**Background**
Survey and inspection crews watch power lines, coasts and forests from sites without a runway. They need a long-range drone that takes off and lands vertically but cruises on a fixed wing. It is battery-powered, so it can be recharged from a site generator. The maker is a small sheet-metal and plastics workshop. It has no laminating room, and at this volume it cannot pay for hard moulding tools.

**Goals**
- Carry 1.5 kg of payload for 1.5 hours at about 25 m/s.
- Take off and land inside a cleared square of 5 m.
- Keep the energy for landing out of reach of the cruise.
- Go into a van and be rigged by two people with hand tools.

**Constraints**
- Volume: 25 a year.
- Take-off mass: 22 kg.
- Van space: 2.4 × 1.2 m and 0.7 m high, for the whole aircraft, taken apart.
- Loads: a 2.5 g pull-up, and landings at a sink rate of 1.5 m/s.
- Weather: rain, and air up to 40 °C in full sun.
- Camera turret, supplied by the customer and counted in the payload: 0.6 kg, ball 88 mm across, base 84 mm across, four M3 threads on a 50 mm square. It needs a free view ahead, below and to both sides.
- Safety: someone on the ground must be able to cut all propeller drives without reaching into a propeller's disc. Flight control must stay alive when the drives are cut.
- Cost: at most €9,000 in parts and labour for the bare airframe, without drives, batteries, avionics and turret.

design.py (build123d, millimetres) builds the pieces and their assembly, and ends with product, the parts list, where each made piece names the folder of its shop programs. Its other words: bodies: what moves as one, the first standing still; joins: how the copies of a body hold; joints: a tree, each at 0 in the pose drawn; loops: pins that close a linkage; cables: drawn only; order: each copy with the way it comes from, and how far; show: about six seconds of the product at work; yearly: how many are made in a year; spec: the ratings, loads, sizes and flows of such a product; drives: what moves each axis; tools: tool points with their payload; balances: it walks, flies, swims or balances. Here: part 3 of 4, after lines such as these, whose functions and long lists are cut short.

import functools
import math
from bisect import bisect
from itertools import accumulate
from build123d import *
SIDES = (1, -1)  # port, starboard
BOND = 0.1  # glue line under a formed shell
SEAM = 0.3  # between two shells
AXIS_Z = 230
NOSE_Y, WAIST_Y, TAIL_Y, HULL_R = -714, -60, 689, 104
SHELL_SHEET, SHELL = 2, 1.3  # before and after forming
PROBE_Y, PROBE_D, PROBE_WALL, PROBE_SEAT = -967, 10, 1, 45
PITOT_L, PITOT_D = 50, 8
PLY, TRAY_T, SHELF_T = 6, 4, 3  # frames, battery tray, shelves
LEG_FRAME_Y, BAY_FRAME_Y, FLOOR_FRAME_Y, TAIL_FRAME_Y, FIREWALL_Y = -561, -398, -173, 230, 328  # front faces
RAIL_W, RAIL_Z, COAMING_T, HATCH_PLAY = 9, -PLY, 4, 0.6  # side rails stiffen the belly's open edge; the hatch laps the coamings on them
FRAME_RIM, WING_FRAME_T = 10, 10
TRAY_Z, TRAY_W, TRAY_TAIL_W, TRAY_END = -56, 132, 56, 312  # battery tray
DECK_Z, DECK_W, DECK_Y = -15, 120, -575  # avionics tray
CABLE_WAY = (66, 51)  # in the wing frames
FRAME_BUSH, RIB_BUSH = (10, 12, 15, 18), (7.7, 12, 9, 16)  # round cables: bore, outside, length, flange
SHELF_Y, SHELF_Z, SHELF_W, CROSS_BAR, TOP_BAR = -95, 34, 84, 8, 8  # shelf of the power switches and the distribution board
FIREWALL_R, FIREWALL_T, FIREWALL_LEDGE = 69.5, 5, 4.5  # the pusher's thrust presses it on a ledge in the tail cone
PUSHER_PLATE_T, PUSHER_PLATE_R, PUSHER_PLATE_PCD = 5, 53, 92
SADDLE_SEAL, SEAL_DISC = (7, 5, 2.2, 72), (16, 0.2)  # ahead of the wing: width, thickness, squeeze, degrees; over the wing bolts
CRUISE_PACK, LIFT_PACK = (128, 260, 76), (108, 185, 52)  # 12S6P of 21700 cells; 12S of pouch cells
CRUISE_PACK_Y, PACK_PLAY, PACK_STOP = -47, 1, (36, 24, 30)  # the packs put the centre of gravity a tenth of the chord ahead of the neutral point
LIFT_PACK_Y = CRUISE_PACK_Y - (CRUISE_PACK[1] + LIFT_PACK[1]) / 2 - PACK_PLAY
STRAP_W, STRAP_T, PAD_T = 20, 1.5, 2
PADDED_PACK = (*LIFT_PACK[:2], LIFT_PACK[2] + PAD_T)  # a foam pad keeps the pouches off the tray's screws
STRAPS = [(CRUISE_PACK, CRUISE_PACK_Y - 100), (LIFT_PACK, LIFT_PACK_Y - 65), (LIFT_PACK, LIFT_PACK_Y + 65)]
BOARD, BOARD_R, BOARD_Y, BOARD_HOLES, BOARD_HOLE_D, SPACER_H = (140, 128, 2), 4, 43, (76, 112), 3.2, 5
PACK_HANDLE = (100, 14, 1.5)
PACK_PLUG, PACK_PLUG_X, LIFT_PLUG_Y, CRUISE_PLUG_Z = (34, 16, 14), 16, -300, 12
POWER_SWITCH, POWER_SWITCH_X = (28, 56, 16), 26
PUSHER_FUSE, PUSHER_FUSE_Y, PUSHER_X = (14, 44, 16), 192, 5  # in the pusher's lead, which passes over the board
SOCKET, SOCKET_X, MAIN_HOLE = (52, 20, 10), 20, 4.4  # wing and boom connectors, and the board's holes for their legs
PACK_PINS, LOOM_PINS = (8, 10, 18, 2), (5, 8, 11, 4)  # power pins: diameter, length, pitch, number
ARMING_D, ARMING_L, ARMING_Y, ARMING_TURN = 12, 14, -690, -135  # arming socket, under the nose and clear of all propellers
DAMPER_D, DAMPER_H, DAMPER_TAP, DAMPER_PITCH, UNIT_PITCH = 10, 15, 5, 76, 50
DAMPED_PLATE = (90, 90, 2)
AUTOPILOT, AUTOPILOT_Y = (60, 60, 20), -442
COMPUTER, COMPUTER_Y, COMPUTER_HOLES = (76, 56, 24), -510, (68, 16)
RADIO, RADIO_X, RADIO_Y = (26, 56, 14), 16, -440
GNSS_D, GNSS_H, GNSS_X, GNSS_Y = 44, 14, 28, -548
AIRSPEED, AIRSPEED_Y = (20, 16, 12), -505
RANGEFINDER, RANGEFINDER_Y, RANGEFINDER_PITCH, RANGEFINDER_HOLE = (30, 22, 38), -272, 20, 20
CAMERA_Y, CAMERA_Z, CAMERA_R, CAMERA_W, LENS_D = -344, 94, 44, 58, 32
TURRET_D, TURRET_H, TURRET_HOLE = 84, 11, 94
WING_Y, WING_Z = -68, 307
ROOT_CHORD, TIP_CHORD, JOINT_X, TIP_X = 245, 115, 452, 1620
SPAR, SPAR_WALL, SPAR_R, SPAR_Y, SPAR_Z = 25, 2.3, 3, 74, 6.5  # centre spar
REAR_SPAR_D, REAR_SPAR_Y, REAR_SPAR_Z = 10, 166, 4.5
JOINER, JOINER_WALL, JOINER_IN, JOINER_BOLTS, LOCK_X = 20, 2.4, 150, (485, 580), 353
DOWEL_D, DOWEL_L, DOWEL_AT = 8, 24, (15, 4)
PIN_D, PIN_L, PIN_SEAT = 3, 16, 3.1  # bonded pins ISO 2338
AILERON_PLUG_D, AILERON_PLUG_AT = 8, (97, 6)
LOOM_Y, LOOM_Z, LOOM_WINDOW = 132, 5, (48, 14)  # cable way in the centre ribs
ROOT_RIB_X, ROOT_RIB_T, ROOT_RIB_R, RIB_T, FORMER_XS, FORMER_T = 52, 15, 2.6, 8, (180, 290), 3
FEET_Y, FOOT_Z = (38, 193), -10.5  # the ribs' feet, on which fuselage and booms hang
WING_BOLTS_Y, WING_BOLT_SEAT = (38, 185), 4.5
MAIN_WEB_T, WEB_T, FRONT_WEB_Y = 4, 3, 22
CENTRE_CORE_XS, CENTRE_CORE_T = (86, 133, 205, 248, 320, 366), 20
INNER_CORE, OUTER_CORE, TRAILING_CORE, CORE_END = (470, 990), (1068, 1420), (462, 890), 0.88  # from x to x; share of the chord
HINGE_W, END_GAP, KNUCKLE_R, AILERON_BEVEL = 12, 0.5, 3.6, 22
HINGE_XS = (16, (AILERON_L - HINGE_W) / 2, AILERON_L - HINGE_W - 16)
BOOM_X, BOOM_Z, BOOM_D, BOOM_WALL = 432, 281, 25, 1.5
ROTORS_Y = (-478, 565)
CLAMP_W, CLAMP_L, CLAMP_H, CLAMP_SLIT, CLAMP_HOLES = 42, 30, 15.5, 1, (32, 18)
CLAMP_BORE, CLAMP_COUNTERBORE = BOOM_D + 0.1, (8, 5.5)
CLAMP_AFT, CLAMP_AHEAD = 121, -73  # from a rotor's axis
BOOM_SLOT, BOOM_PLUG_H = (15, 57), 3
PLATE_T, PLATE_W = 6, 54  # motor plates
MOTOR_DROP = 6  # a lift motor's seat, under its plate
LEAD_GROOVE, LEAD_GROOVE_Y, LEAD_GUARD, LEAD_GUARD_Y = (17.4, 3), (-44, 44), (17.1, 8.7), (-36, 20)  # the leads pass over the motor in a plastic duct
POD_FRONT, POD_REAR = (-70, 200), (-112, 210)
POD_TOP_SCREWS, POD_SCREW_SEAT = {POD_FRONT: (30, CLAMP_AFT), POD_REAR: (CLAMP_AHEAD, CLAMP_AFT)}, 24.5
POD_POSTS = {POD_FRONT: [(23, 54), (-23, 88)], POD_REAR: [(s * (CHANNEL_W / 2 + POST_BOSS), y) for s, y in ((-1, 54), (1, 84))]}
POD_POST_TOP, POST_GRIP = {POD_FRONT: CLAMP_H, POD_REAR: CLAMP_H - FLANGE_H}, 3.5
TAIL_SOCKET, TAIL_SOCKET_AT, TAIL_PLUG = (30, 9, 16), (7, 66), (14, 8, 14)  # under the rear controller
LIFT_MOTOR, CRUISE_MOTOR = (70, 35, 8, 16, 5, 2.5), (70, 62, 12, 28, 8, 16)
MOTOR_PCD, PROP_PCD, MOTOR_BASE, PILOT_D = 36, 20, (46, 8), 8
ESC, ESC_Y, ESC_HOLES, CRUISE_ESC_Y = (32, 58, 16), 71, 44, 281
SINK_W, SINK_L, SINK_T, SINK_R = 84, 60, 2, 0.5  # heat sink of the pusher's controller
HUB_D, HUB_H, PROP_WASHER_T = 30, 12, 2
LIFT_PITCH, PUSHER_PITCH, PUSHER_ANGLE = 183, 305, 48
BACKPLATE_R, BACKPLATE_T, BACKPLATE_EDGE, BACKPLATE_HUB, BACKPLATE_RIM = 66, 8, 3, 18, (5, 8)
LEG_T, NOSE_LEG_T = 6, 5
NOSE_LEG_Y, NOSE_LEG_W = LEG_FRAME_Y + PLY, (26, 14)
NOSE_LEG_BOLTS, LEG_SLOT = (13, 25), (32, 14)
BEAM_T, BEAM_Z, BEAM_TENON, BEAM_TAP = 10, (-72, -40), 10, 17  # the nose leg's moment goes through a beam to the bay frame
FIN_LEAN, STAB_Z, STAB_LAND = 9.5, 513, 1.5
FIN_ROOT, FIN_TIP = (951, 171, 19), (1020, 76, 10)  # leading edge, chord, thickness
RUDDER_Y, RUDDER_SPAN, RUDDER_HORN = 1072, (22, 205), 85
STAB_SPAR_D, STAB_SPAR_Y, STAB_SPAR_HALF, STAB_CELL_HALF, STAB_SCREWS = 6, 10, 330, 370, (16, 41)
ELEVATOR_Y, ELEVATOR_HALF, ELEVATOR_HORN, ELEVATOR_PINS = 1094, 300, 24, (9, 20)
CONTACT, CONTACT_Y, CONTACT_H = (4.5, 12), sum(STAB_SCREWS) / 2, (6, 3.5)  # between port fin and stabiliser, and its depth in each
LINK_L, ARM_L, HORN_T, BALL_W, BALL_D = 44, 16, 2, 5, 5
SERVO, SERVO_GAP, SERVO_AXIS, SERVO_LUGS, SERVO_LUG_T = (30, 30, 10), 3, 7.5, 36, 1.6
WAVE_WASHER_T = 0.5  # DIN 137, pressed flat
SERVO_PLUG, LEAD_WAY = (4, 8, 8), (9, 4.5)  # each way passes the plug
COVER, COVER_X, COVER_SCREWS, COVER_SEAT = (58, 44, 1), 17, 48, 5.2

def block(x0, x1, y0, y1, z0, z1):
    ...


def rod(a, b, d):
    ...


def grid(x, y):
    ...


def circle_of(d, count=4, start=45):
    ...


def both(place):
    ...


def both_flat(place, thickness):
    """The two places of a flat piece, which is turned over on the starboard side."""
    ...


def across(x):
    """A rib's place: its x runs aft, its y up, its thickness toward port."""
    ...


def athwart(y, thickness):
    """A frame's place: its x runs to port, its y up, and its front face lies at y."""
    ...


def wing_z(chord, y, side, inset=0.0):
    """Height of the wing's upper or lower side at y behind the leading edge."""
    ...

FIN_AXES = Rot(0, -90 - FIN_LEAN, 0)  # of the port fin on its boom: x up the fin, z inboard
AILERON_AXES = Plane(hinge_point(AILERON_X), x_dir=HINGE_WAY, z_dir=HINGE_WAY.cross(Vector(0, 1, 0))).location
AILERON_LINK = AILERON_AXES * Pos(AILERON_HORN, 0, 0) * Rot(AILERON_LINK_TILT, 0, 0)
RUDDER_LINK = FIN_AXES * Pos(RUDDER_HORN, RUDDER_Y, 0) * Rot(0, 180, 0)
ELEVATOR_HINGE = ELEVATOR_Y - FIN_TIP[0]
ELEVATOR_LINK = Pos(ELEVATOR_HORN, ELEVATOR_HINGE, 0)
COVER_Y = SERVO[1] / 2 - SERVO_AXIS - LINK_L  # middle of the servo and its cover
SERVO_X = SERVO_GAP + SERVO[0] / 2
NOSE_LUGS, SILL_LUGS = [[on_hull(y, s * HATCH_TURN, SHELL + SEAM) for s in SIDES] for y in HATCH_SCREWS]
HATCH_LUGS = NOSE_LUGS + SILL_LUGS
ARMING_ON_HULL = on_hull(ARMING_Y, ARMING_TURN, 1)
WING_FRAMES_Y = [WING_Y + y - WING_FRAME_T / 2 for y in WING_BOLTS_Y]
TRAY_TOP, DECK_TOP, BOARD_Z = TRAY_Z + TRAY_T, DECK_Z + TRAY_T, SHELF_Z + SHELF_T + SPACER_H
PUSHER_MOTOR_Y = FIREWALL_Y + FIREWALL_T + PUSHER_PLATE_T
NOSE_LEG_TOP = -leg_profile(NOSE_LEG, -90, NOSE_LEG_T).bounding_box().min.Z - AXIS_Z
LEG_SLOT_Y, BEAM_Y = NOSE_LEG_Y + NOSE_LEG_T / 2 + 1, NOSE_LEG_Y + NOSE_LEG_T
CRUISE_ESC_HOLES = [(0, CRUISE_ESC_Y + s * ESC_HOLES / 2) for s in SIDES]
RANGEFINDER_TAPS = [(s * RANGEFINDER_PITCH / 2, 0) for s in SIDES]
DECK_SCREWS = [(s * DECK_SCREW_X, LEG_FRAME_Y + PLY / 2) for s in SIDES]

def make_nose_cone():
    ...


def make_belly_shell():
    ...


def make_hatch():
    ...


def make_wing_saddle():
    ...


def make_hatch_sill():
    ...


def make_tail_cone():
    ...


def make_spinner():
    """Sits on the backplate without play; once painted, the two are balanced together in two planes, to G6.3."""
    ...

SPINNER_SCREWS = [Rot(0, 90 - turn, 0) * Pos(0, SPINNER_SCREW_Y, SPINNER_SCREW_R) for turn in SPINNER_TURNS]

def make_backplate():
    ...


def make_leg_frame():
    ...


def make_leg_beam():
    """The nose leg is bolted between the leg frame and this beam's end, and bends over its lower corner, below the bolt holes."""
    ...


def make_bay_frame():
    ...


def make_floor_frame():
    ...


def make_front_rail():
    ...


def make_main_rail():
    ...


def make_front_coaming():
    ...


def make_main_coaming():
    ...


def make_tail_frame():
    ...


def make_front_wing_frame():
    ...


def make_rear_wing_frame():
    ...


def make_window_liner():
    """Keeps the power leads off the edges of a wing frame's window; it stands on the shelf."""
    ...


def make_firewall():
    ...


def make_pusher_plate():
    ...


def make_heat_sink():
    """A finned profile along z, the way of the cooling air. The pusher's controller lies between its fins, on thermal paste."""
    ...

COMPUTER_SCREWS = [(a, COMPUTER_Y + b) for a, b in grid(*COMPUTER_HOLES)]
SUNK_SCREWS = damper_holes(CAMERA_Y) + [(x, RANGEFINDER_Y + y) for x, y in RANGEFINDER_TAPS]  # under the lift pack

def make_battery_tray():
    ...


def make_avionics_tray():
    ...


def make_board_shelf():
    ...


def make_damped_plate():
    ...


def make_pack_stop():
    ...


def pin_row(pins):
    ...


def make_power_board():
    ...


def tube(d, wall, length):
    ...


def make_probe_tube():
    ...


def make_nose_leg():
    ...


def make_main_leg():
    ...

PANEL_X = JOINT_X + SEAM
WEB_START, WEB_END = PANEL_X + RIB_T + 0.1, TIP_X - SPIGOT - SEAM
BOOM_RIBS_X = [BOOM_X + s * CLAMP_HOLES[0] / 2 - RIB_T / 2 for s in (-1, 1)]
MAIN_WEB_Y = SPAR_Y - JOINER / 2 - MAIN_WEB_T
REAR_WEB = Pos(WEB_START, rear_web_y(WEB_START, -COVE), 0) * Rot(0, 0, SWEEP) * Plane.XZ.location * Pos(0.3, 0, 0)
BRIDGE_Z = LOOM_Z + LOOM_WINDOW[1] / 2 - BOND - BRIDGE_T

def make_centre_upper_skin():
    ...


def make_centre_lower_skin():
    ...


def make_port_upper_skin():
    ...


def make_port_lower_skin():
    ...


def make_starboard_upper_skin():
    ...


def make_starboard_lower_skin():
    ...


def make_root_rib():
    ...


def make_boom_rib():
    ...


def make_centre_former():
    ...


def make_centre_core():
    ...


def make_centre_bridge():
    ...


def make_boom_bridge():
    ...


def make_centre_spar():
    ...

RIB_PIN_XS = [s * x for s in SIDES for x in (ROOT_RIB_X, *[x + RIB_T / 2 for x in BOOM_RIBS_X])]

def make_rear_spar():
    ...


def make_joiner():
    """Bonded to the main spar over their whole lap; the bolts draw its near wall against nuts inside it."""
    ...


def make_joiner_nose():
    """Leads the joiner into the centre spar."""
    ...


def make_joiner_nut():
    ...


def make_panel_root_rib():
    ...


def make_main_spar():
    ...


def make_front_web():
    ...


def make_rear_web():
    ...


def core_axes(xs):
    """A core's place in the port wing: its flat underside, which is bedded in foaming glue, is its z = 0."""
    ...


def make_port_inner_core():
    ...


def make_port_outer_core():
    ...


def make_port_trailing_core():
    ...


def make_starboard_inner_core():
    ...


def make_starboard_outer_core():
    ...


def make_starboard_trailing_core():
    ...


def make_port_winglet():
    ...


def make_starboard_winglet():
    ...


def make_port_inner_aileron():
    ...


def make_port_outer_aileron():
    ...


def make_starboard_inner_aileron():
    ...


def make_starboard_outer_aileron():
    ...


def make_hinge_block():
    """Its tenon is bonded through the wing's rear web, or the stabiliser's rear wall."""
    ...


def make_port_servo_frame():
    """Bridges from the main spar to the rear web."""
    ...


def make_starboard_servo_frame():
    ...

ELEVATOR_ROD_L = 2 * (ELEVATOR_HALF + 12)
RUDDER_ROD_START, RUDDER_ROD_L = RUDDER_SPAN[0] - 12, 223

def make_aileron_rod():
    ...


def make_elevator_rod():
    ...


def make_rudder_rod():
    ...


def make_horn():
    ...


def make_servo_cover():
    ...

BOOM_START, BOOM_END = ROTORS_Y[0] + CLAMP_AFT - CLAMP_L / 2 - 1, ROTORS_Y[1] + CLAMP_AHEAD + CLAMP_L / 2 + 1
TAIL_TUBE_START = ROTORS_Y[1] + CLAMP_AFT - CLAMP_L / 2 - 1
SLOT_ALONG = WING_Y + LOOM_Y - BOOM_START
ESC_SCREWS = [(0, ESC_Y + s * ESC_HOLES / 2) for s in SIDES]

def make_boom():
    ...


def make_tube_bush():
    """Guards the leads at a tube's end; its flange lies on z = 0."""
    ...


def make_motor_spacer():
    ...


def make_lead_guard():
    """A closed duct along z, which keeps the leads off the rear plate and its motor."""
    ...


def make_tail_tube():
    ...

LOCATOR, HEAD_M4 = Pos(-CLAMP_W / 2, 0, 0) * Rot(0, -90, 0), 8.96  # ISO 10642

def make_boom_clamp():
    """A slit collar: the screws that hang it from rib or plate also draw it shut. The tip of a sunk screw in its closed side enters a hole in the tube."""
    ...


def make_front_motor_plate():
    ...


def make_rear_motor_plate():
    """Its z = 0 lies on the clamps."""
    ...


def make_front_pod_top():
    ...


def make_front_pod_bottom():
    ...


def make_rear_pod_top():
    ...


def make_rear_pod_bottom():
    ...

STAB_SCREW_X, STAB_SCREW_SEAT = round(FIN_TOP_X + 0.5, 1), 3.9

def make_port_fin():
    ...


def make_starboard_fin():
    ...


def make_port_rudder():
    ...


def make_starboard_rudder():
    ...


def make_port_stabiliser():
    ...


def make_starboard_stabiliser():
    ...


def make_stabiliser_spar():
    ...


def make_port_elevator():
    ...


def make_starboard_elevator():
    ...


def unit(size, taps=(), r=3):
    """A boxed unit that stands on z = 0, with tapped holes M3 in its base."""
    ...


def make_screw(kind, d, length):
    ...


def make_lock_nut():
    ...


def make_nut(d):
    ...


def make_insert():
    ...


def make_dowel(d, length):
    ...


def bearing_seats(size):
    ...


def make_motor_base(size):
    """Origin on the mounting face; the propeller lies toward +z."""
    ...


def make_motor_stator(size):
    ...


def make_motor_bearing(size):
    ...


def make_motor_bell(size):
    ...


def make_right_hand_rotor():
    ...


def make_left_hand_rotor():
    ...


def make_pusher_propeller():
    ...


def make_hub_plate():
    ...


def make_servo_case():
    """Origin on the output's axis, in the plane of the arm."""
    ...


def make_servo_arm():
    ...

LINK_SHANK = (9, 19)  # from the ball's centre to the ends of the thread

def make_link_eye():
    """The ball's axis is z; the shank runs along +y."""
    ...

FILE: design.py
def make_link_ball():
    with BuildPart() as ball:
        Sphere(BALL_D / 2)
        Cylinder(1.6, BALL_W)
        Hole(1.05)
    return ball.part


def make_pushrod():
    with BuildPart() as piece:
        Cylinder(1.5, LINK_L - 2 * LINK_SHANK[0] - 4, align=(Align.CENTER, Align.CENTER, Align.MAX))
    return piece.part


def make_cable_bush(bore, outside, length, flange):
    """Origin under its flange, which is 1 thick."""
    with BuildPart() as bush:
        with BuildSketch(Plane.XZ):
            Polygon((bore / 2, 1 - length), (outside / 2 - 0.4, 1 - length), (outside / 2, 1.7 - length), (outside / 2, 0), (flange / 2, 0), (flange / 2, 1), (bore / 2 + 0.3, 1), (bore / 2, 0.7), align=None)
        revolve(axis=Axis.Z)
    return bush.part


def make_damper():
    with BuildPart() as damper:
        add(rod((0, 0, 0), (0, 0, DAMPER_H), DAMPER_D))
        for z in (0, DAMPER_H - DAMPER_TAP):
            add(rod((0, 0, z), (0, 0, z + DAMPER_TAP), 3), mode=Mode.SUBTRACT)
    return damper.part


TURRET_TOP = AXIS_Z + TRAY_Z - DAMPER_H - DAMPED_PLATE[2] - CAMERA_Z  # above the ball's centre
PAN_Z = TURRET_TOP - TURRET_H


def make_camera_base():
    with BuildPart() as base:
        add(rod((0, 0, PAN_Z), (0, 0, TURRET_TOP), TURRET_D))
        add(rod((0, 0, PAN_Z), (0, 0, PAN_Z + 8), 40.1), mode=Mode.SUBTRACT)
        for x, y in grid(UNIT_PITCH, UNIT_PITCH):
            add(rod((x, y, TURRET_TOP - 6), (x, y, TURRET_TOP), 3), mode=Mode.SUBTRACT)
    return base.part


def make_camera_yoke():
    with BuildPart() as yoke:
        with BuildSketch(Plane.XZ):
            with BuildLine():
                Polyline((CAMERA_R, 0), (TURRET_D / 2 - 2, 28), (TURRET_D / 2 - 1, PAN_Z - 0.3), (20, PAN_Z - 0.3), (20, PAN_Z + 7.9), (0, PAN_Z + 7.9), (0, -CAMERA_R))
                RadiusArc((0, -CAMERA_R), (CAMERA_R, 0), -CAMERA_R)
            make_face()
        revolve(axis=Axis.Z)
        add(rod((-CAMERA_W / 2 - 0.5, 0, 0), (CAMERA_W / 2 + 0.5, 0, 0), 2 * CAMERA_R + 2), mode=Mode.SUBTRACT)
        add(rod((-CAMERA_W / 2 - 6, 0, 0), (CAMERA_W / 2 + 6, 0, 0), 20.1), mode=Mode.SUBTRACT)
    return yoke.part


LENS_Y = -math.floor(math.sqrt(CAMERA_R ** 2 - (LENS_D / 2 + 2) ** 2))


def make_camera_ball():
    with BuildPart() as ball:
        Sphere(CAMERA_R, rotation=(0, 90, 0))
        add(block(-CAMERA_W / 2, CAMERA_W / 2, LENS_Y, CAMERA_R + 1, -CAMERA_R - 1, CAMERA_R + 1), mode=Mode.INTERSECT)
        add(rod((-CAMERA_W / 2 - 5.9, 0, 0), (CAMERA_W / 2 + 5.9, 0, 0), 20))
        add(rod((0, LENS_Y, 0), (0, LENS_Y + 3, 0), LENS_D), mode=Mode.SUBTRACT)
    return ball.part


def make_pitot_head():
    """Its shoulder lies on z = 0, its tip toward +z."""
    r, bore = PITOT_D / 2, PROBE_D / 2 - PROBE_WALL - 0.05
    with BuildPart() as head:
        with BuildSketch(Plane.XZ):
            Polygon((0.8, -20), (bore, -20), (bore, 0), (PROBE_D / 2, 0), (r, 8), (r, PITOT_L - 6), (r / 2, PITOT_L - 1), (0.8, PITOT_L), align=None)
        revolve(axis=Axis.Z)
        for x, y in circle_of(PITOT_D + 1):
            add(rod((x, y, PITOT_L / 2), (x / 2, y / 2, PITOT_L / 2), 1), mode=Mode.SUBTRACT)  # static ports
    return head.part


def make_strap(pack):
    """Goes round a pack and the tray; origin on the tray's top."""
    with BuildPart() as strap:
        with BuildSketch(Plane.XZ):
            with Locations((0, (pack[2] - TRAY_T) / 2)):
                RectangleRounded(pack[0] + 2 * STRAP_T, pack[2] + TRAY_T + 2 * STRAP_T, STRAP_T)
                Rectangle(pack[0], pack[2] + TRAY_T, mode=Mode.SUBTRACT)
        extrude(amount=STRAP_W / 2, both=True)
    return strap.part


def pin_shape(d, length, mouth=0.0):
    """A pin that points down from z = 0 and ends in a cone; with mouth, its hole and that hole's lead-in."""
    r = d / 2
    with BuildPart() as pin:
        with BuildSketch(Plane.XZ):
            Polygon((0, 0), (0, -length), (r - 1, -length), (r, 1.5 - length), (r, -1), (r + mouth, 0), align=None)
        revolve(axis=Axis.Z)
    return pin.part


def plug_pins(place, pins, mouth=0.0):
    return [place * Pos(x, 0, 0) * pin_shape(*pins[:2], mouth) for x in pin_row(pins)]


def make_plug(size, pins):
    """Its face lies on z = 0, its power pins point down."""
    with BuildPart() as plug:
        add(unit(size))
        add(plug_pins(Location(), pins))
    return plug.part


def socketed(size, place, pins):
    with BuildPart() as piece:
        add(unit(size))
        add(plug_pins(place, pins, 1), mode=Mode.SUBTRACT)
    return piece.part


CRUISE_SOCKET = Pos(PACK_PLUG_X, -CRUISE_PACK[1] / 2, CRUISE_PLUG_Z - TRAY_TOP) * Rot(90, 0, 0)
LIFT_SOCKET = Pos(-PACK_PLUG_X, LIFT_PLUG_Y - LIFT_PACK_Y, LIFT_PACK[2])
# The wing's plugs and the booms' sockets hang from the bridges, and mate as the wing is lowered and the booms are raised
WING_PLUG = (*SOCKET[:2], WING_Z + BRIDGE_Z - AXIS_Z - BOARD_Z - BOARD[2] - SOCKET[2])
BOOM_SOCKET = (*SOCKET[:2], WING_Z + BRIDGE_Z - BOOM_Z - BOOM_D / 2 - BOOM_PLUG_H)


def make_cruise_pack():
    with BuildPart() as pack:
        add(socketed(CRUISE_PACK, CRUISE_SOCKET, PACK_PINS))
        with Locations((0, 3 + (PACK_HANDLE[1] - CRUISE_PACK[1]) / 2, CRUISE_PACK[2])):
            add(unit(PACK_HANDLE, r=1))
    return pack.part


def make_wing_socket():
    with BuildPart() as socket:
        add(socketed(SOCKET, Pos(0, 0, SOCKET[2]), LOOM_PINS))
        for x in pin_row(LOOM_PINS):
            add(rod((x, 0, -BOARD[2] - 1.5), (x, 0, 0), MAIN_HOLE - 0.2))
    return socket.part


def make_boom_plug():
    """Its face lies on z = 0, and its pins point down; its flange lies on the boom, and its body fills the slot."""
    width, length = BOOM_SLOT
    with BuildPart() as plug:
        with BuildSketch():
            RectangleRounded(length + 4, SOCKET[1], 3)
        extrude(amount=BOOM_PLUG_H)
        with BuildSketch():
            SlotOverall(length - 2 * BOND, width - 2 * BOND)
        extrude(amount=BOOM_PLUG_H + BOOM_D / 2)
        add(plug_pins(Location(), LOOM_PINS))
    return plug.part


def plug_nose(size):
    """The keyed nose of a small plug, which points down from z = 0."""
    x, y = size[0] / 2 - 0.8, size[1] / 2 - 0.8
    return Solid.extrude(Face(Wire.make_polygon([(-x, -y), (x, -y), (x, y - 1), (x - 1, y), (-x, y)])), (0, 0, -size[2] / 2))


def make_small_plug(size):
    with BuildPart() as plug:
        add(unit(size, r=1))
        add(plug_nose(size))
    return plug.part


def make_tail_socket():
    """Its mouth lies at the origin and faces +z."""
    with BuildPart() as socket:
        with Locations((TAIL_SOCKET_AT[0], 0, -TAIL_SOCKET[2])):
            add(unit(TAIL_SOCKET, r=1))
        add(plug_nose(TAIL_PLUG), mode=Mode.SUBTRACT)
    return socket.part


def make_arming_socket():
    """Origin under its flange."""
    with BuildPart() as socket:
        add(rod((0, 0, -ARMING_L), (0, 0, 0), ARMING_D))
        add(rod((0, 0, 0), (0, 0, 1.5), ARMING_D + 4))
        add(Pos(0, 0, 1.5) * pin_shape(7, 9, 0.5), mode=Mode.SUBTRACT)
    return socket.part


def make_arming_plug():
    """On the ground a lanyard is clipped into its eye."""
    with BuildPart() as plug:
        add(rod((0, 0, 0), (0, 0, 4), ARMING_D - 1))
        with BuildSketch(Plane.YZ):
            with Locations((0, 6)):
                Circle(5)
                Circle(2, mode=Mode.SUBTRACT)
        extrude(amount=1.5, both=True)
        add(pin_shape(7, 9))
    return plug.part


def make_aileron_socket():
    """It floats in a rubber bush, so that the joiner and the dowel carry the wing."""
    with BuildPart() as socket:
        add(rod((0, 0, -14), (0, 0, 0), AILERON_PLUG_D))
        add(pin_shape(5.1, 7, 0.8), mode=Mode.SUBTRACT)
    return socket.part


def make_aileron_plug():
    with BuildPart() as plug:
        add(rod((0, 0, SEAM), (0, 0, 14), AILERON_PLUG_D))
        add(Pos(0, 0, SEAM) * pin_shape(5, 6.5))
    return plug.part


def make_saddle_seal():
    """Lies under the saddle's edge, and is squeezed by the wing's front."""
    width, thickness, squeeze, angle = SADDLE_SEAL
    with BuildPart() as seal:
        with BuildSketch(Plane.YZ.rotated((0, -angle / 2, 0))):
            with Locations((WING_Y + squeeze - width / 2, HULL_R - SHELL - BOND - thickness / 2)):
                Rectangle(width, thickness)
        revolve(axis=Axis.Y, revolution_arc=angle)
    return seal.part


# ---------------------------------------------------------------- where the copies stand

HULL, WING, STAB = Pos(0, 0, AXIS_Z), Pos(0, WING_Y, WING_Z), Pos(0, FIN_TIP[0], STAB_Z)
BOOMS = both(Pos(BOOM_X, 0, BOOM_Z))
PODS = [boom * Pos(0, y, 0) for boom in BOOMS for y in ROTORS_Y]  # port front, port rear, starboard front, starboard rear
OVER, AFT, AHEAD, OUTBOARD = Rot(180, 0, 0), Rot(-90, 0, 0), Rot(90, 0, 0), Rot(0, 90, 0)  # z turned down, aft, forward, to port
MOTORS = [pod * Pos(0, 0, CLAMP_H - MOTOR_DROP) * OVER for pod in PODS]
ROTORS = [motor * Pos(0, 0, LIFT_MOTOR[1]) * Rot(0, 0, 90) for motor in MOTORS]
PUSHER = HULL * Pos(0, PUSHER_MOTOR_Y, 0) * AFT
SPINNER = HULL * Rot(0, PUSHER_ANGLE, 0)
PUSHER_BELL = SPINNER * Pos(0, PUSHER_MOTOR_Y, 0) * AFT
PUSHER_HUB = PUSHER_BELL * Pos(0, 0, CRUISE_MOTOR[1] + BACKPLATE_T)
POD_CLAMPS = [pod * Pos(0, y, 0) for pod, ys in zip(PODS, [[CLAMP_AFT], [CLAMP_AHEAD, CLAMP_AFT]] * 2) for y in ys]
WING_CLAMPS = [boom * Pos(0, WING_Y + y, 0) for boom in BOOMS for y in FEET_Y]
STACKS = [HULL * Pos(0, CAMERA_Y, TRAY_Z) * OVER, HULL * Pos(0, AUTOPILOT_Y, DECK_TOP)]  # damped plates
CAMERA, POWER = Pos(0, CAMERA_Y, CAMERA_Z), HULL * Pos(0, BOARD_Y, BOARD_Z)
WING_SOCKETS = [HULL * Pos(s * SOCKET_X, WING_Y + LOOM_Y, BOARD_Z + BOARD[2]) * Rot(0, 0, 90) for s in SIDES]
ARMING_PLACE = HULL * ARMING_ON_HULL
CRUISE_PLACE, LIFT_PLACE = HULL * Pos(0, CRUISE_PACK_Y, TRAY_TOP), HULL * Pos(0, LIFT_PACK_Y, TRAY_TOP + PAD_T)
HINGES, FINS = both(WING * AILERON_AXES), both(BOOMS[0] * FIN_AXES * Pos(0, RUDDER_Y, 0))
SURFACES = ["port aileron", "starboard aileron", "port rudder", "starboard rudder", "elevator"]
LINKS = [*both(WING * AILERON_LINK), *both(BOOMS[0] * RUDDER_LINK), STAB * ELEVATOR_LINK]
HANDS = [-1, 1, 1, -1, 1]  # the side of its horn on which each servo lies
LUGS = [link * Pos(hand * SERVO_X, COVER_Y + s * SERVO_LUGS / 2, -SERVO_LUG_T / 2) * OVER for link, hand in zip(LINKS, HANDS) for s in SIDES]
BALL_X = (HORN_T + BALL_W) / 2
BALLS = [link * Pos(-hand * BALL_X, y, -ARM_L) * Rot(0, -90 * hand, 0) for link, hand in zip(LINKS, HANDS) for y in (-LINK_L, 0)]
SERVOS = [link * Pos(0, -LINK_L, 0) * Rot(0, 90 - 90 * hand, 0) for link, hand in zip(LINKS, HANDS)]
SERVO_PLUGS = [servo * Pos(SERVO_GAP + SERVO[0], 0, 0) * OUTBOARD for servo in SERVOS]
TAIL_PLUG_Z = CLAMP_H - ESC[2] - TAIL_SOCKET[1] / 2
TAIL_PLUGS = [pod * Pos(0, TAIL_SOCKET_AT[1], TAIL_PLUG_Z) * AFT for pod in PODS[1::2]]
POD_ENDS = [POD_FRONT, POD_REAR] * 2
SPAR_BOLTS = [WING * Pos(x, MAIN_WEB_Y, SPAR_Z) * AHEAD for x in JOINER_BOLTS]
WASHER_T = 1  # ISO 7089 M5


def spread(places, points, z=0.0, turn=Location()):
    return [place * Pos(x, y, z) * turn for place in places for x, y in points]


def by_side(*pairs):
    """Pairs of places, sorted port first."""
    return [pair[k] for k in (0, 1) for pair in pairs]

def on_wing(x, y):
    """A place on the centre wing's upper side, with z along its normal."""
    slope = wing_z(ROOT_CHORD, y + 0.5, 1) - wing_z(ROOT_CHORD, y - 0.5, 1)
    return WING * Pos(x, y, wing_z(ROOT_CHORD, y, 1)) * Rot(math.degrees(math.atan(slope)), 0, 0)


def rib_places(x, thickness):
    return both_flat(WING * across(x), thickness)


AT = {
    # fuselage
    **{name: [HULL] for name in ("Belly shell", "Hatch", "Nose cone", "Wing saddle", "Hatch sill", "Saddle seal", "Tail cone")},
    "Hatch insert": [HULL * lug for lug in NOSE_LUGS],
    "Hatch screw": [HULL * lug * Pos(0, 0, SHELL + SEAM) for lug in HATCH_LUGS],
    "Probe tube": [HULL * Pos(0, PROBE_Y + PITOT_L, 0) * AFT],
    "Pitot head": [HULL * Pos(0, PROBE_Y + PITOT_L, 0) * AHEAD],
    "Leg frame": [HULL * athwart(LEG_FRAME_Y, PLY)],
    "Leg beam": [HULL * Pos(0, BEAM_Y, 0) * across(-BEAM_T / 2)],
    "Bay frame": [HULL * athwart(BAY_FRAME_Y, PLY)],
    "Floor frame": [HULL * athwart(FLOOR_FRAME_Y, PLY)],
    **{name: both_flat(HULL * Pos(0, 0, RAIL_Z), PLY) for name in ("Front rail", "Main rail")},
    **{name: both_flat(HULL, COAMING_T) for name in ("Front coaming", "Main coaming")},
    "Front wing frame": [HULL * athwart(WING_FRAMES_Y[0], WING_FRAME_T)],
    "Rear wing frame": [HULL * athwart(WING_FRAMES_Y[1], WING_FRAME_T)],
    "Window liner": [HULL * athwart(y, WING_FRAME_T) for y in WING_FRAMES_Y],
    "Tail frame": [HULL * athwart(TAIL_FRAME_Y, PLY)],
    "Firewall": [HULL * athwart(FIREWALL_Y, FIREWALL_T)],
    "Battery tray": [HULL * Pos(0, 0, TRAY_Z)],
    "Avionics tray": [HULL * Pos(0, 0, DECK_Z)],
    "Board shelf": [HULL * Pos(0, BOARD_Y, SHELF_Z)],
    "Pack stop": [CRUISE_PLACE * Pos(0, CRUISE_PACK[1] / 2, 0), LIFT_PLACE * Rot(0, 0, 180) * Pos(0, LIFT_PACK[1] / 2 + PACK_PLAY, -PAD_T)],
    "Deck screw": spread([HULL], DECK_SCREWS, DECK_TOP),
    "Nose leg": [HULL * Pos(0, NOSE_LEG_Y, NOSE_LEG_TOP)],
    "Nose leg bolt": [HULL * Pos(0, LEG_FRAME_Y - WASHER_T, NOSE_LEG_TOP - down) * AHEAD for down in NOSE_LEG_BOLTS],
    "Nose leg washer": [HULL * Pos(0, LEG_FRAME_Y, NOSE_LEG_TOP - down) * AHEAD for down in NOSE_LEG_BOLTS],
    # supply
    "Cruise pack": [CRUISE_PLACE],
    "Lift pack": [LIFT_PLACE],
    "Pack pad": [LIFT_PLACE * OVER],
    "Frame bush": both(HULL * Pos(CABLE_WAY[0], WING_FRAMES_Y[0], CABLE_WAY[1]) * AHEAD),
    "Pack plug": [CRUISE_PLACE * CRUISE_SOCKET, LIFT_PLACE * LIFT_SOCKET],
    "Cruise pack strap": [HULL * Pos(0, y, TRAY_TOP) for _, y in STRAPS[:1]],
    "Lift pack strap": [HULL * Pos(0, y, TRAY_TOP) for _, y in STRAPS[1:]],
    "Power switch": both(HULL * Pos(POWER_SWITCH_X, SHELF_Y + POWER_SWITCH[1] / 2, SHELF_Z + SHELF_T)),
    "Pusher fuse": [HULL * Pos(PUSHER_X, PUSHER_FUSE_Y, TRAY_TOP)],
    "Power board": [POWER],
    "Board spacer": spread([POWER], grid(*BOARD_HOLES), -SPACER_H),
    "Board screw": spread([POWER], grid(*BOARD_HOLES), BOARD[2]),
    "Board nut": spread([POWER], grid(*BOARD_HOLES), -SPACER_H - SHELF_T, OVER),
    "Wing socket": WING_SOCKETS,
    "Wing plug": [socket * Pos(0, 0, SOCKET[2]) for socket in WING_SOCKETS],
    "Arming socket": [ARMING_PLACE],
    "Arming plug": [ARMING_PLACE * Pos(0, 0, 1.5)],
    # avionics and camera
    "Damper": spread(STACKS[:1], grid(DAMPER_PITCH, DAMPER_PITCH)),
    "Gel damper": spread(STACKS[1:], grid(DAMPER_PITCH, DAMPER_PITCH)),
    "Damped plate": [stack * Pos(0, 0, DAMPER_H) for stack in STACKS],
    "Sunk tray screw": spread([HULL], SUNK_SCREWS, TRAY_TOP),
    "Damper screw": spread(STACKS, grid(DAMPER_PITCH, DAMPER_PITCH), DAMPER_H + DAMPED_PLATE[2]),
    "Unit screw": spread(STACKS, grid(UNIT_PITCH, UNIT_PITCH), DAMPER_H, OVER),
    "Tray screw": spread(STACKS[1:], grid(DAMPER_PITCH, DAMPER_PITCH), -TRAY_T, OVER) + spread([HULL], COMPUTER_SCREWS, DECK_TOP),
    "Autopilot": [STACKS[1] * Pos(0, 0, DAMPER_H + DAMPED_PLATE[2])],
    "Mission computer": [HULL * Pos(0, COMPUTER_Y, DECK_Z) * OVER],
    "Command radio": [HULL * Pos(RADIO_X, RADIO_Y, DECK_Z) * OVER],
    "Video radio": [HULL * Pos(-RADIO_X, RADIO_Y, DECK_Z) * OVER],
    "Satellite receiver": both(HULL * Pos(GNSS_X, GNSS_Y, DECK_TOP)),
    "Airspeed sensor": [HULL * Pos(0, AIRSPEED_Y, DECK_TOP)],
    "Rangefinder": [HULL * Pos(0, RANGEFINDER_Y, TRAY_Z) * OVER],
    **{name: [CAMERA] for name in ("Camera base", "Camera yoke", "Camera ball")},
    "Camera window": [CAMERA * Pos(0, LENS_Y + 3, 0) * AHEAD],
    # drives: four lift rotors, then the pusher
    **{f"Lift motor {part}": MOTORS for part in ("base", "stator", "bell")},
    "Lift motor bearing": [motor * Pos(0, 0, z) for motor in MOTORS for z in bearing_seats(LIFT_MOTOR)],
    **{f"Cruise motor {part}": [PUSHER] for part in ("base", "stator")},
    "Cruise motor bell": [PUSHER_BELL],
    "Cruise motor bearing": [PUSHER * Pos(0, 0, z) for z in bearing_seats(CRUISE_MOTOR)],
    "Motor spacer": [motor * Pos(0, 0, -MOTOR_DROP) for motor in MOTORS[::2]],
    "Lead guard": [pod * Pos(0, LEAD_GUARD_Y[0], CLAMP_H + LEAD_GROOVE[1] - BOND - LEAD_GUARD[1] / 2) * AFT for pod in PODS[1::2]],
    "Lift motor screw": spread(MOTORS, circle_of(MOTOR_PCD), -MOTOR_DROP - PLATE_T, OVER),
    "Cruise motor screw": spread([PUSHER], circle_of(MOTOR_PCD), -PUSHER_PLATE_T, OVER) + spread([PUSHER], circle_of(PUSHER_PLATE_PCD)),
    "Pusher plate": [HULL * athwart(FIREWALL_Y + FIREWALL_T, PUSHER_PLATE_T)],
    "Speed controller": [pod * Pos(0, ESC_Y, CLAMP_H) * OVER for pod in PODS] + [HULL * Pos(0, CRUISE_ESC_Y, TRAY_TOP + SINK_T)],
    "Heat sink": [HULL * Pos(0, CRUISE_ESC_Y, TRAY_TOP) * AHEAD],
    "Controller screw": spread(PODS, ESC_SCREWS, CLAMP_H + PLATE_T) + spread([HULL], CRUISE_ESC_HOLES, TRAY_Z, OVER),
    "Left-hand rotor": [ROTORS[0], ROTORS[3]],
    "Right-hand rotor": [ROTORS[1], ROTORS[2]],
    "Hub plate": [hub * Pos(0, 0, HUB_H) for hub in (*ROTORS, PUSHER_HUB)],
    "Rotor screw": spread(ROTORS, circle_of(PROP_PCD), HUB_H + PROP_WASHER_T),
    "Pusher screw": spread([PUSHER_HUB], circle_of(PROP_PCD), HUB_H + PROP_WASHER_T),
    "Backplate": [PUSHER_HUB * Pos(0, 0, -BACKPLATE_T)],
    "Pusher propeller": [PUSHER_HUB],
    "Spinner": [SPINNER],
    "Spinner screw": [SPINNER * place for place in SPINNER_SCREWS],
    # wing
    **{name: [WING] for name in ("Centre upper skin", "Centre lower skin")},
    **{f"{side} {part}": [WING] for side in ("Port", "Starboard") for part in ("upper skin", "lower skin", "winglet")},
    "Centre spar": [WING * Pos(0, SPAR_Y, SPAR_Z)],
    "Rear spar": [WING * Pos(-JOINT_X, REAR_SPAR_Y, REAR_SPAR_Z) * OUTBOARD],
    "Root rib": rib_places(ROOT_RIB_X - ROOT_RIB_T / 2, ROOT_RIB_T),
    "Centre former": by_side(*[rib_places(x, FORMER_T) for x in FORMER_XS]),
    "Centre core": by_side(*[rib_places(x, CENTRE_CORE_T) for x in CENTRE_CORE_XS]),
    "Rib pin": [WING * Pos(x, REAR_SPAR_Y, REAR_SPAR_Z - PIN_L / 2) for x in RIB_PIN_XS],
    "Centre bridge": [WING * Pos(0, LOOM_Y, BRIDGE_Z)],
    "Boom bridge": both(WING * Pos(BOOM_X, LOOM_Y, BRIDGE_Z)),
    "Boom socket": [WING * Pos(s * BOOM_X, LOOM_Y, BRIDGE_Z) * Rot(0, 0, 90) * OVER for s in SIDES],
    "Boom rib": by_side(*[rib_places(x, RIB_T) for x in BOOM_RIBS_X]),
    "Wing bolt": [WING * Pos(s * ROOT_RIB_X, y, WING_BOLT_SEAT) for s in SIDES for y in WING_BOLTS_Y],
    "Sealing disc": [on_wing(s * ROOT_RIB_X, y) for s in SIDES for y in WING_BOLTS_Y],
    "Rib bush": by_side(*[both(WING * Pos(x, *AILERON_PLUG_AT) * OUTBOARD * OVER) for x in BOOM_RIBS_X]),
    "Aileron socket": both(WING * Pos(JOINT_X, *AILERON_PLUG_AT) * OUTBOARD),
    "Aileron plug": both(WING * Pos(JOINT_X, *AILERON_PLUG_AT) * OUTBOARD),
    "Joiner": [WING * Pos(JOINT_X, SPAR_Y, SPAR_Z), WING * Pos(-JOINT_X, SPAR_Y, SPAR_Z) * Rot(0, 0, 180)],
    "Joiner nut": by_side(both(WING * Pos(LOCK_X, SPAR_Y, SPAR_Z)), *[both(WING * Pos(x, SPAR_Y, SPAR_Z) * AHEAD) for x in JOINER_BOLTS]),
    "Joiner nose": both(WING * Pos(JOINT_X - JOINER_IN, SPAR_Y, SPAR_Z) * OUTBOARD * OVER),
    "Lock screw": both(WING * Pos(LOCK_X, SPAR_Y, SPAR_Z - SPAR / 2) * OVER),
    "Spar bolt": by_side(*[both(bolt * Pos(0, 0, WASHER_T)) for bolt in SPAR_BOLTS]),
    "Spar washer": by_side(*map(both, SPAR_BOLTS)),
    "Wing dowel": both(WING * Pos(PANEL_X + RIB_T - DOWEL_L, *DOWEL_AT) * OUTBOARD),
    "Panel root rib": rib_places(PANEL_X, RIB_T),
    "Main spar": both_flat(WING * Pos(WEB_START, 0, 0) * athwart(MAIN_WEB_Y, MAIN_WEB_T), MAIN_WEB_T),
    "Front web": both_flat(WING * Pos(WEB_START, 0, 0) * athwart(FRONT_WEB_Y, WEB_T), WEB_T),
    "Rear web": both_flat(WING * REAR_WEB, WEB_T),
    **{f"{side} {name} core": [place] for name, xs in (("inner", INNER_CORE), ("outer", OUTER_CORE), ("trailing", TRAILING_CORE)) for side, place in zip(("Port", "Starboard"), both(WING * core_axes(xs)))},
    "Hinge block": by_side(*[both_flat(HINGES[0] * across(x), HINGE_W) for x in HINGE_XS]) + [STAB * Pos(0, ELEVATOR_HINGE, 0) * across(-HINGE_W / 2)],
    "Aileron rod": both(HINGES[0] * OUTBOARD),
    **{f"{side} {part} aileron": [hinge] for side, hinge in zip(("Port", "Starboard"), HINGES) for part in ("inner", "outer")},
    "Port servo frame": LINKS[:1],
    "Starboard servo frame": LINKS[1:2],
    # booms
    "Boom": [boom * Pos(0, BOOM_START, 0) for boom in BOOMS],
    "Tail tube": [boom * Pos(0, TAIL_TUBE_START, 0) * AFT for boom in BOOMS],
    "Boom plug": [boom * Pos(0, BOOM_START + SLOT_ALONG, BOOM_D / 2 + BOOM_PLUG_H) * Rot(0, 0, 90) * OVER for boom in BOOMS],
    "Tail socket": TAIL_PLUGS,
    "Tail plug": TAIL_PLUGS,
    "Tube bush": [boom * Pos(0, y, 0) * turn for boom in BOOMS for y, turn in ((BOOM_START, AHEAD), (BOOM_END, AFT), (TAIL_TUBE_START, AHEAD))],
    "Boom clamp": POD_CLAMPS + WING_CLAMPS,
    "Locating screw": [clamp * LOCATOR for clamp in POD_CLAMPS + WING_CLAMPS],
    "Pod clamp screw": spread(POD_CLAMPS, grid(*CLAMP_HOLES), CLAMP_COUNTERBORE[1] - CLAMP_H, OVER),
    "Wing clamp screw": spread(WING_CLAMPS[::2], grid(*CLAMP_HOLES), CLAMP_COUNTERBORE[1] - CLAMP_H, OVER),
    "Leg screw": spread(WING_CLAMPS[1::2], grid(*CLAMP_HOLES), -CLAMP_H - LEG_T, OVER),
    "Main leg": [clamp * Pos(0, -CLAMP_L / 2, -CLAMP_H - LEG_T) for clamp in WING_CLAMPS[1::2]],
    "Front motor plate": [pod * Pos(0, 0, CLAMP_H) for pod in PODS[::2]],
    "Rear motor plate": [pod * Pos(0, 0, CLAMP_H) for pod in PODS[1::2]],
    **{f"Front pod {part}": PODS[::2] for part in ("top", "bottom")},
    **{f"Rear pod {part}": PODS[1::2] for part in ("top", "bottom")},
    "Pod top screw": [pod * Pos(0, y, POD_SCREW_SEAT) for pod, ends in zip(PODS, POD_ENDS) for y in POD_TOP_SCREWS[ends]],
    "Pod bottom screw": [pod * Pos(x, y, POD_POST_TOP[ends] - POST_GRIP) * OVER for pod, ends in zip(PODS, POD_ENDS) for x, y in POD_POSTS[ends]],
    # tail
    **{f"{side} fin": [boom] for side, boom in zip(("Port", "Starboard"), BOOMS)},
    **{f"{side} rudder": [fin] for side, fin in zip(("Port", "Starboard"), FINS)},
    "Rudder rod": both(FINS[0] * Pos(RUDDER_ROD_START, 0, 0) * OUTBOARD),
    "Fin insert": by_side(*[both(STAB * Pos(STAB_SCREW_X, y, -STAB_LAND)) for y in STAB_SCREWS]),
    "Stabiliser screw": by_side(*[both(STAB * Pos(STAB_SCREW_X, y, STAB_SCREW_SEAT)) for y in STAB_SCREWS]),
    **{f"{side} stabiliser": [STAB] for side in ("Port", "Starboard")},
    **{f"{side} elevator": [STAB * Pos(0, ELEVATOR_HINGE, 0)] for side in ("Port", "Starboard")},
    "Stabiliser spar": [STAB * Pos(-STAB_SPAR_HALF, STAB_SPAR_Y, 0) * OUTBOARD],
    "Elevator rod": [STAB * Pos(-ELEVATOR_ROD_L / 2, ELEVATOR_HINGE, 0) * OUTBOARD],
    "Elevator pin": [STAB * Pos(-PIN_L / 2, ELEVATOR_HINGE + y, 0) * OUTBOARD for y in ELEVATOR_PINS],
    "Fin contact": [STAB * Pos(STAB_SCREW_X, CONTACT_Y, -STAB_LAND) * OVER],
    "Stabiliser contact": [STAB * Pos(STAB_SCREW_X, CONTACT_Y, -STAB_LAND)],
    # servo linkages, in the order of SURFACES
    "Servo case": SERVOS,
    "Servo plug": SERVO_PLUGS,
    "Servo arm": [link * Pos(0, -LINK_L, 0) * Rot(0, 0, 90 - 90 * hand) for link, hand in zip(LINKS, HANDS)],
    "Servo washer": LUGS,
    "Servo screw": [lug * Pos(0, 0, WAVE_WASHER_T) for lug in LUGS],
    "Servo cover": [link * Pos(hand * COVER_X, COVER_Y, -COVER_SEAT - COVER[2] * (hand > 0)) * Rot(0, 90 - 90 * hand, 0) for link, hand in zip(LINKS, HANDS)],
    "Cover screw": [link * Pos(hand * COVER_X + s * COVER_SCREWS / 2, COVER_Y, -COVER_SEAT - COVER[2]) * OVER for link, hand in zip(LINKS, HANDS) for s in SIDES],
    "Horn": [link * across(-HORN_T / 2) for link in LINKS],
    "Link ball": BALLS,
    "Link eye": [ball * Rot(0, 0, 180 * (k % 2)) for k, ball in enumerate(BALLS)],
    "Link nut": [ball * Rot(0, 0, 180 * (k % 2)) * Pos(0, LINK_SHANK[1], 0) * AFT for k, ball in enumerate(BALLS)],
    "Link screw": [ball * Pos(0, 0, BALL_W / 2) for ball in BALLS],
    "Ball nut": [ball * Pos(0, 0, -BALL_W / 2 - HORN_T) * OVER for ball in BALLS],
    "Pushrod": [ball * Pos(0, -LINK_SHANK[0] - 2, 0) * AFT for ball in BALLS[1::2]],
}

# name: kind, thread, length
SCREWS = {
    "Hatch screw": ("ISO7380", 3, 6), "Nose leg bolt": ("ISO4762", 5, 25), "Board screw": ("ISO7380", 3, 16),
    "Sunk tray screw": ("ISO10642", 3, 8), "Deck screw": ("ISO7380", 3, 8), "Damper screw": ("ISO7380", 3, 6), "Unit screw": ("ISO7380", 3, 6), "Tray screw": ("ISO7380", 3, 8),
    "Lift motor screw": ("ISO7380", 4, 18), "Cruise motor screw": ("ISO4762", 4, 12), "Controller screw": ("ISO7380", 3, 10),
    "Rotor screw": ("ISO4762", 3, 20), "Pusher screw": ("ISO4762", 3, 30), "Spinner screw": ("ISO10642", 3, 10),
    "Wing bolt": ("ISO4762", 6, 25), "Lock screw": ("ISO7380", 5, 16), "Spar bolt": ("ISO4762", 5, 20),
    "Pod clamp screw": ("ISO4762", 4, 30), "Wing clamp screw": ("ISO4762", 4, 35), "Leg screw": ("ISO4762", 4, 45), "Locating screw": ("ISO10642", 4, 10),
    "Pod top screw": ("ISO10642", 3, 8), "Pod bottom screw": ("ISO4762", 3, 8), "Stabiliser screw": ("ISO10642", 3, 10),
    "Servo screw": ("TAPPING", 2.2, 6.5), "Cover screw": ("TAPPING", 2.2, 6.5), "Link screw": ("ISO4762", 2, 10),
}


def copies(name, shape=None):
    shape = make_screw(*SCREWS[name]) if shape is None else shape
    return [place * shape for place in AT[name]]


if __name__ == "__main__":
    assembly = Compound(children=[
        *copies("Belly shell", make_belly_shell()),  # Belly shell
        *copies("Hatch", make_hatch()),  # Hatch
        *copies("Nose cone", make_nose_cone()),  # Nose cone
        *copies("Wing saddle", make_wing_saddle()),  # Wing saddle
        *copies("Hatch sill", make_hatch_sill()),  # Hatch sill
        *copies("Saddle seal", make_saddle_seal()),  # Saddle seal
        *copies("Tail cone", make_tail_cone()),  # Tail cone
        *copies("Hatch insert", make_insert()),  # Hatch insert
        *copies("Hatch screw"),  # Hatch screw
        *copies("Probe tube", make_probe_tube()),  # Probe tube
        *copies("Pitot head", make_pitot_head()),  # Pitot head
        *copies("Leg frame", make_leg_frame()),  # Leg frame
        *copies("Leg beam", make_leg_beam()),  # Leg beam
        *copies("Bay frame", make_bay_frame()),  # Bay frame
        *copies("Floor frame", make_floor_frame()),  # Floor frame
        *copies("Front rail", make_front_rail()),  # Front rail
        *copies("Main rail", make_main_rail()),  # Main rail
        *copies("Front coaming", make_front_coaming()),  # Front coaming
        *copies("Main coaming", make_main_coaming()),  # Main coaming
        *copies("Front wing frame", make_front_wing_frame()),  # Front wing frame
        *copies("Rear wing frame", make_rear_wing_frame()),  # Rear wing frame
        *copies("Window liner", make_window_liner()),  # Window liner
        *copies("Tail frame", make_tail_frame()),  # Tail frame
        *copies("Firewall", make_firewall()),  # Firewall
        *copies("Battery tray", make_battery_tray()),  # Battery tray
        *copies("Avionics tray", make_avionics_tray()),  # Avionics tray
        *copies("Board shelf", make_board_shelf()),  # Board shelf
        *copies("Pack stop", make_pack_stop()),  # Pack stop
        *copies("Deck screw"),  # Deck screw
        *copies("Nose leg", make_nose_leg()),  # Nose leg
        *copies("Nose leg bolt"),  # Nose leg bolt
        *copies("Nose leg washer", tube(10, 2.35, WASHER_T)),  # Nose leg washer
        *copies("Cruise pack", make_cruise_pack()),  # Cruise pack
        *copies("Lift pack", socketed(LIFT_PACK, LIFT_SOCKET, PACK_PINS)),  # Lift pack
        *copies("Pack pad", unit((*LIFT_PACK[:2], PAD_T))),  # Pack pad
        *copies("Frame bush", make_cable_bush(*FRAME_BUSH)),  # Frame bush
        *copies("Pack plug", make_plug(PACK_PLUG, PACK_PINS)),  # Pack plug
        *copies("Cruise pack strap", make_strap(CRUISE_PACK)),  # Cruise pack strap
        *copies("Lift pack strap", make_strap(PADDED_PACK)),  # Lift pack strap
        *copies("Power switch", unit(POWER_SWITCH)),  # Power switch
        *copies("Pusher fuse", unit(PUSHER_FUSE)),  # Pusher fuse
        *copies("Power board", make_power_board()),  # Power board
        *copies("Board spacer", tube(6, 1.4, SPACER_H)),  # Board spacer
        *copies("Board screw"),  # Board screw
        *copies("Board nut", make_lock_nut()),  # Board nut
        *copies("Wing socket", make_wing_socket()),  # Wing socket
        *copies("Wing plug", make_plug(WING_PLUG, LOOM_PINS)),  # Wing plug
        *copies("Arming socket", make_arming_socket()),  # Arming socket
        *copies("Arming plug", make_arming_plug()),  # Arming plug
        *copies("Damper", make_damper()),  # Damper
        *copies("Gel damper", make_damper()),  # Gel damper
        *copies("Damped plate", make_damped_plate()),  # Damped plate
        *copies("Sunk tray screw"),  # Sunk tray screw
        *copies("Damper screw"),  # Damper screw
        *copies("Unit screw"),  # Unit screw
        *copies("Tray screw"),  # Tray screw
        *copies("Autopilot", unit(AUTOPILOT, grid(UNIT_PITCH, UNIT_PITCH))),  # Autopilot
        *copies("Mission computer", unit(COMPUTER, grid(*COMPUTER_HOLES))),  # Mission computer
        *copies("Command radio", unit(RADIO)),  # Command radio
        *copies("Video radio", unit(RADIO)),  # Video radio
        *copies("Satellite receiver", unit((GNSS_D, GNSS_D, GNSS_H), r=15)),  # Satellite receiver
        *copies("Airspeed sensor", unit(AIRSPEED)),  # Airspeed sensor
        *copies("Rangefinder", unit(RANGEFINDER, RANGEFINDER_TAPS)),  # Rangefinder
        *copies("Camera base", make_camera_base()),  # Camera base
        *copies("Camera yoke", make_camera_yoke()),  # Camera yoke
        *copies("Camera ball", make_camera_ball()),  # Camera ball
        *copies("Camera window", tube(LENS_D, 0, 2.8)),  # Camera window
        *copies("Lift motor base", make_motor_base(LIFT_MOTOR)),  # Lift motor base
        *copies("Lift motor stator", make_motor_stator(LIFT_MOTOR)),  # Lift motor stator
        *copies("Lift motor bell", make_motor_bell(LIFT_MOTOR)),  # Lift motor bell
        *copies("Lift motor bearing", make_motor_bearing(LIFT_MOTOR)),  # Lift motor bearing
        *copies("Cruise motor base", make_motor_base(CRUISE_MOTOR)),  # Cruise motor base
        *copies("Cruise motor stator", make_motor_stator(CRUISE_MOTOR)),  # Cruise motor stator
        *copies("Cruise motor bell", make_motor_bell(CRUISE_MOTOR)),  # Cruise motor bell
        *copies("Cruise motor bearing", make_motor_bearing(CRUISE_MOTOR)),  # Cruise motor bearing
        *copies("Motor spacer", make_motor_spacer()),  # Motor spacer
        *copies("Lead guard", make_lead_guard()),  # Lead guard
        *copies("Lift motor screw"),  # Lift motor screw
        *copies("Cruise motor screw"),  # Cruise motor screw
        *copies("Pusher plate", make_pusher_plate()),  # Pusher plate
        *copies("Speed controller", unit(ESC, [(0, s * ESC_HOLES / 2) for s in SIDES])),  # Speed controller
        *copies("Heat sink", make_heat_sink()),  # Heat sink
        *copies("Controller screw"),  # Controller screw
        *copies("Left-hand rotor", make_left_hand_rotor()),  # Left-hand rotor
        *copies("Right-hand rotor", make_right_hand_rotor()),  # Right-hand rotor
        *copies("Hub plate", make_hub_plate()),  # Hub plate
        *copies("Rotor screw"),  # Rotor screw
        *copies("Pusher screw"),  # Pusher screw
        *copies("Backplate", make_backplate()),  # Backplate
        *copies("Pusher propeller", make_pusher_propeller()),  # Pusher propeller
        *copies("Spinner", make_spinner()),  # Spinner
        *copies("Spinner screw"),  # Spinner screw
        *copies("Centre upper skin", make_centre_upper_skin()),  # Centre upper skin
        *copies("Centre lower skin", make_centre_lower_skin()),  # Centre lower skin
        *copies("Port upper skin", make_port_upper_skin()),  # Port upper skin
        *copies("Port lower skin", make_port_lower_skin()),  # Port lower skin
        *copies("Port winglet", make_port_winglet()),  # Port winglet
        *copies("Starboard upper skin", make_starboard_upper_skin()),  # Starboard upper skin
        *copies("Starboard lower skin", make_starboard_lower_skin()),  # Starboard lower skin
        *copies("Starboard winglet", make_starboard_winglet()),  # Starboard winglet
        *copies("Centre spar", make_centre_spar()),  # Centre spar
        *copies("Rear spar", make_rear_spar()),  # Rear spar
        *copies("Root rib", make_root_rib()),  # Root rib
        *copies("Centre former", make_centre_former()),  # Centre former
        *copies("Centre core", make_centre_core()),  # Centre core
        *copies("Rib pin", make_dowel(PIN_D, PIN_L)),  # Rib pin
        *copies("Centre bridge", make_centre_bridge()),  # Centre bridge
        *copies("Boom bridge", make_boom_bridge()),  # Boom bridge
        *copies("Boom socket", socketed(BOOM_SOCKET, Pos(0, 0, BOOM_SOCKET[2]), LOOM_PINS)),  # Boom socket
        *copies("Boom rib", make_boom_rib()),  # Boom rib
        *copies("Wing bolt"),  # Wing bolt
        *copies("Sealing disc", tube(SEAL_DISC[0], 0, SEAL_DISC[1])),  # Sealing disc
        *copies("Rib bush", make_cable_bush(*RIB_BUSH)),  # Rib bush
        *copies("Aileron socket", make_aileron_socket()),  # Aileron socket
        *copies("Aileron plug", make_aileron_plug()),  # Aileron plug
        *copies("Joiner", make_joiner()),  # Joiner
        *copies("Joiner nut", make_joiner_nut()),  # Joiner nut
        *copies("Joiner nose", make_joiner_nose()),  # Joiner nose
        *copies("Lock screw"),  # Lock screw
        *copies("Spar bolt"),  # Spar bolt
        *copies("Spar washer", tube(10, 2.35, WASHER_T)),  # Spar washer
        *copies("Wing dowel", make_dowel(DOWEL_D, DOWEL_L)),  # Wing dowel
        *copies("Panel root rib", make_panel_root_rib()),  # Panel root rib
        *copies("Main spar", make_main_spar()),  # Main spar
        *copies("Front web", make_front_web()),  # Front web
        *copies("Rear web", make_rear_web()),  # Rear web
        *copies("Port inner core", make_port_inner_core()),  # Port inner core
        *copies("Port outer core", make_port_outer_core()),  # Port outer core
        *copies("Port trailing core", make_port_trailing_core()),  # Port trailing core
        *copies("Starboard inner core", make_starboard_inner_core()),  # Starboard inner core
        *copies("Starboard outer core", make_starboard_outer_core()),  # Starboard outer core
        *copies("Starboard trailing core", make_starboard_trailing_core()),  # Starboard trailing core
        *copies("Hinge block", make_hinge_block()),  # Hinge block
        *copies("Aileron rod", make_aileron_rod()),  # Aileron rod
        *copies("Port inner aileron", make_port_inner_aileron()),  # Port inner aileron

        *copies("Port outer aileron", make_port_outer_aileron()),  # Port outer aileron
        *copies("Starboard inner aileron", make_starboard_inner_aileron()),  # Starboard inner aileron
        *copies("Starboard outer aileron", make_starboard_outer_aileron()),  # Starboard outer aileron
        *copies("Port servo frame", make_port_servo_frame()),  # Port servo frame
        *copies("Starboard servo frame", make_starboard_servo_frame()),  # Starboard servo frame
        *copies("Boom", make_boom()),  # Boom
        *copies("Tail tube", make_tail_tube()),  # Tail tube
        *copies("Boom plug", make_boom_plug()),  # Boom plug
        *copies("Tail socket", make_tail_socket()),  # Tail socket
        *copies("Tail plug", make_small_plug(TAIL_PLUG)),  # Tail plug
        *copies("Tube bush", make_tube_bush()),  # Tube bush
        *copies("Boom clamp", make_boom_clamp()),  # Boom clamp
        *copies("Locating screw"),  # Locating screw
        *copies("Pod clamp screw"),  # Pod clamp screw
        *copies("Wing clamp screw"),  # Wing clamp screw
        *copies("Leg screw"),  # Leg screw
        *copies("Main leg", make_main_leg()),  # Main leg
        *copies("Front motor plate", make_front_motor_plate()),  # Front motor plate
        *copies("Rear motor plate", make_rear_motor_plate()),  # Rear motor plate
        *copies("Front pod top", make_front_pod_top()),  # Front pod top
        *copies("Front pod bottom", make_front_pod_bottom()),  # Front pod bottom
        *copies("Rear pod top", make_rear_pod_top()),  # Rear pod top
        *copies("Rear pod bottom", make_rear_pod_bottom()),  # Rear pod bottom
        *copies("Pod top screw"),  # Pod top screw
        *copies("Pod bottom screw"),  # Pod bottom screw
        *copies("Port fin", make_port_fin()),  # Port fin
        *copies("Starboard fin", make_starboard_fin()),  # Starboard fin
        *copies("Port rudder", make_port_rudder()),  # Port rudder
        *copies("Starboard rudder", make_starboard_rudder()),  # Starboard rudder
        *copies("Rudder rod", make_rudder_rod()),  # Rudder rod
        *copies("Fin insert", make_insert()),  # Fin insert
        *copies("Stabiliser screw"),  # Stabiliser screw
        *copies("Port stabiliser", make_port_stabiliser()),  # Port stabiliser
        *copies("Starboard stabiliser", make_starboard_stabiliser()),  # Starboard stabiliser
        *copies("Port elevator", make_port_elevator()),  # Port elevator
        *copies("Starboard elevator", make_starboard_elevator()),  # Starboard elevator
        *copies("Stabiliser spar", make_stabiliser_spar()),  # Stabiliser spar
        *copies("Elevator rod", make_elevator_rod()),  # Elevator rod
        *copies("Elevator pin", make_dowel(PIN_D, PIN_L)),  # Elevator pin
        *copies("Fin contact", unit((*CONTACT, CONTACT_H[0]), r=0.5)),  # Fin contact
        *copies("Stabiliser contact", unit((*CONTACT, CONTACT_H[1]), r=0.5)),  # Stabiliser contact
        *copies("Servo case", make_servo_case()),  # Servo case
        *copies("Servo plug", make_small_plug(SERVO_PLUG)),  # Servo plug
        *copies("Servo arm", make_servo_arm()),  # Servo arm
        *copies("Servo washer", tube(5, 1.4, WAVE_WASHER_T)),  # Servo washer
        *copies("Servo screw"),  # Servo screw
        *copies("Servo cover", make_servo_cover()),  # Servo cover
        *copies("Cover screw"),  # Cover screw
        *copies("Horn", make_horn()),  # Horn
        *copies("Link ball", make_link_ball()),  # Link ball
        *copies("Link eye", make_link_eye()),  # Link eye
        *copies("Link nut", make_nut(3)),  # Link nut
        *copies("Link screw"),  # Link screw
        *copies("Ball nut", make_nut(2)),  # Ball nut
        *copies("Pushrod", make_pushrod()),  # Pushrod
    ])


# ---------------------------------------------------------------- the product

def one(name, k=0):
    return f"{name}-{k + 1}"
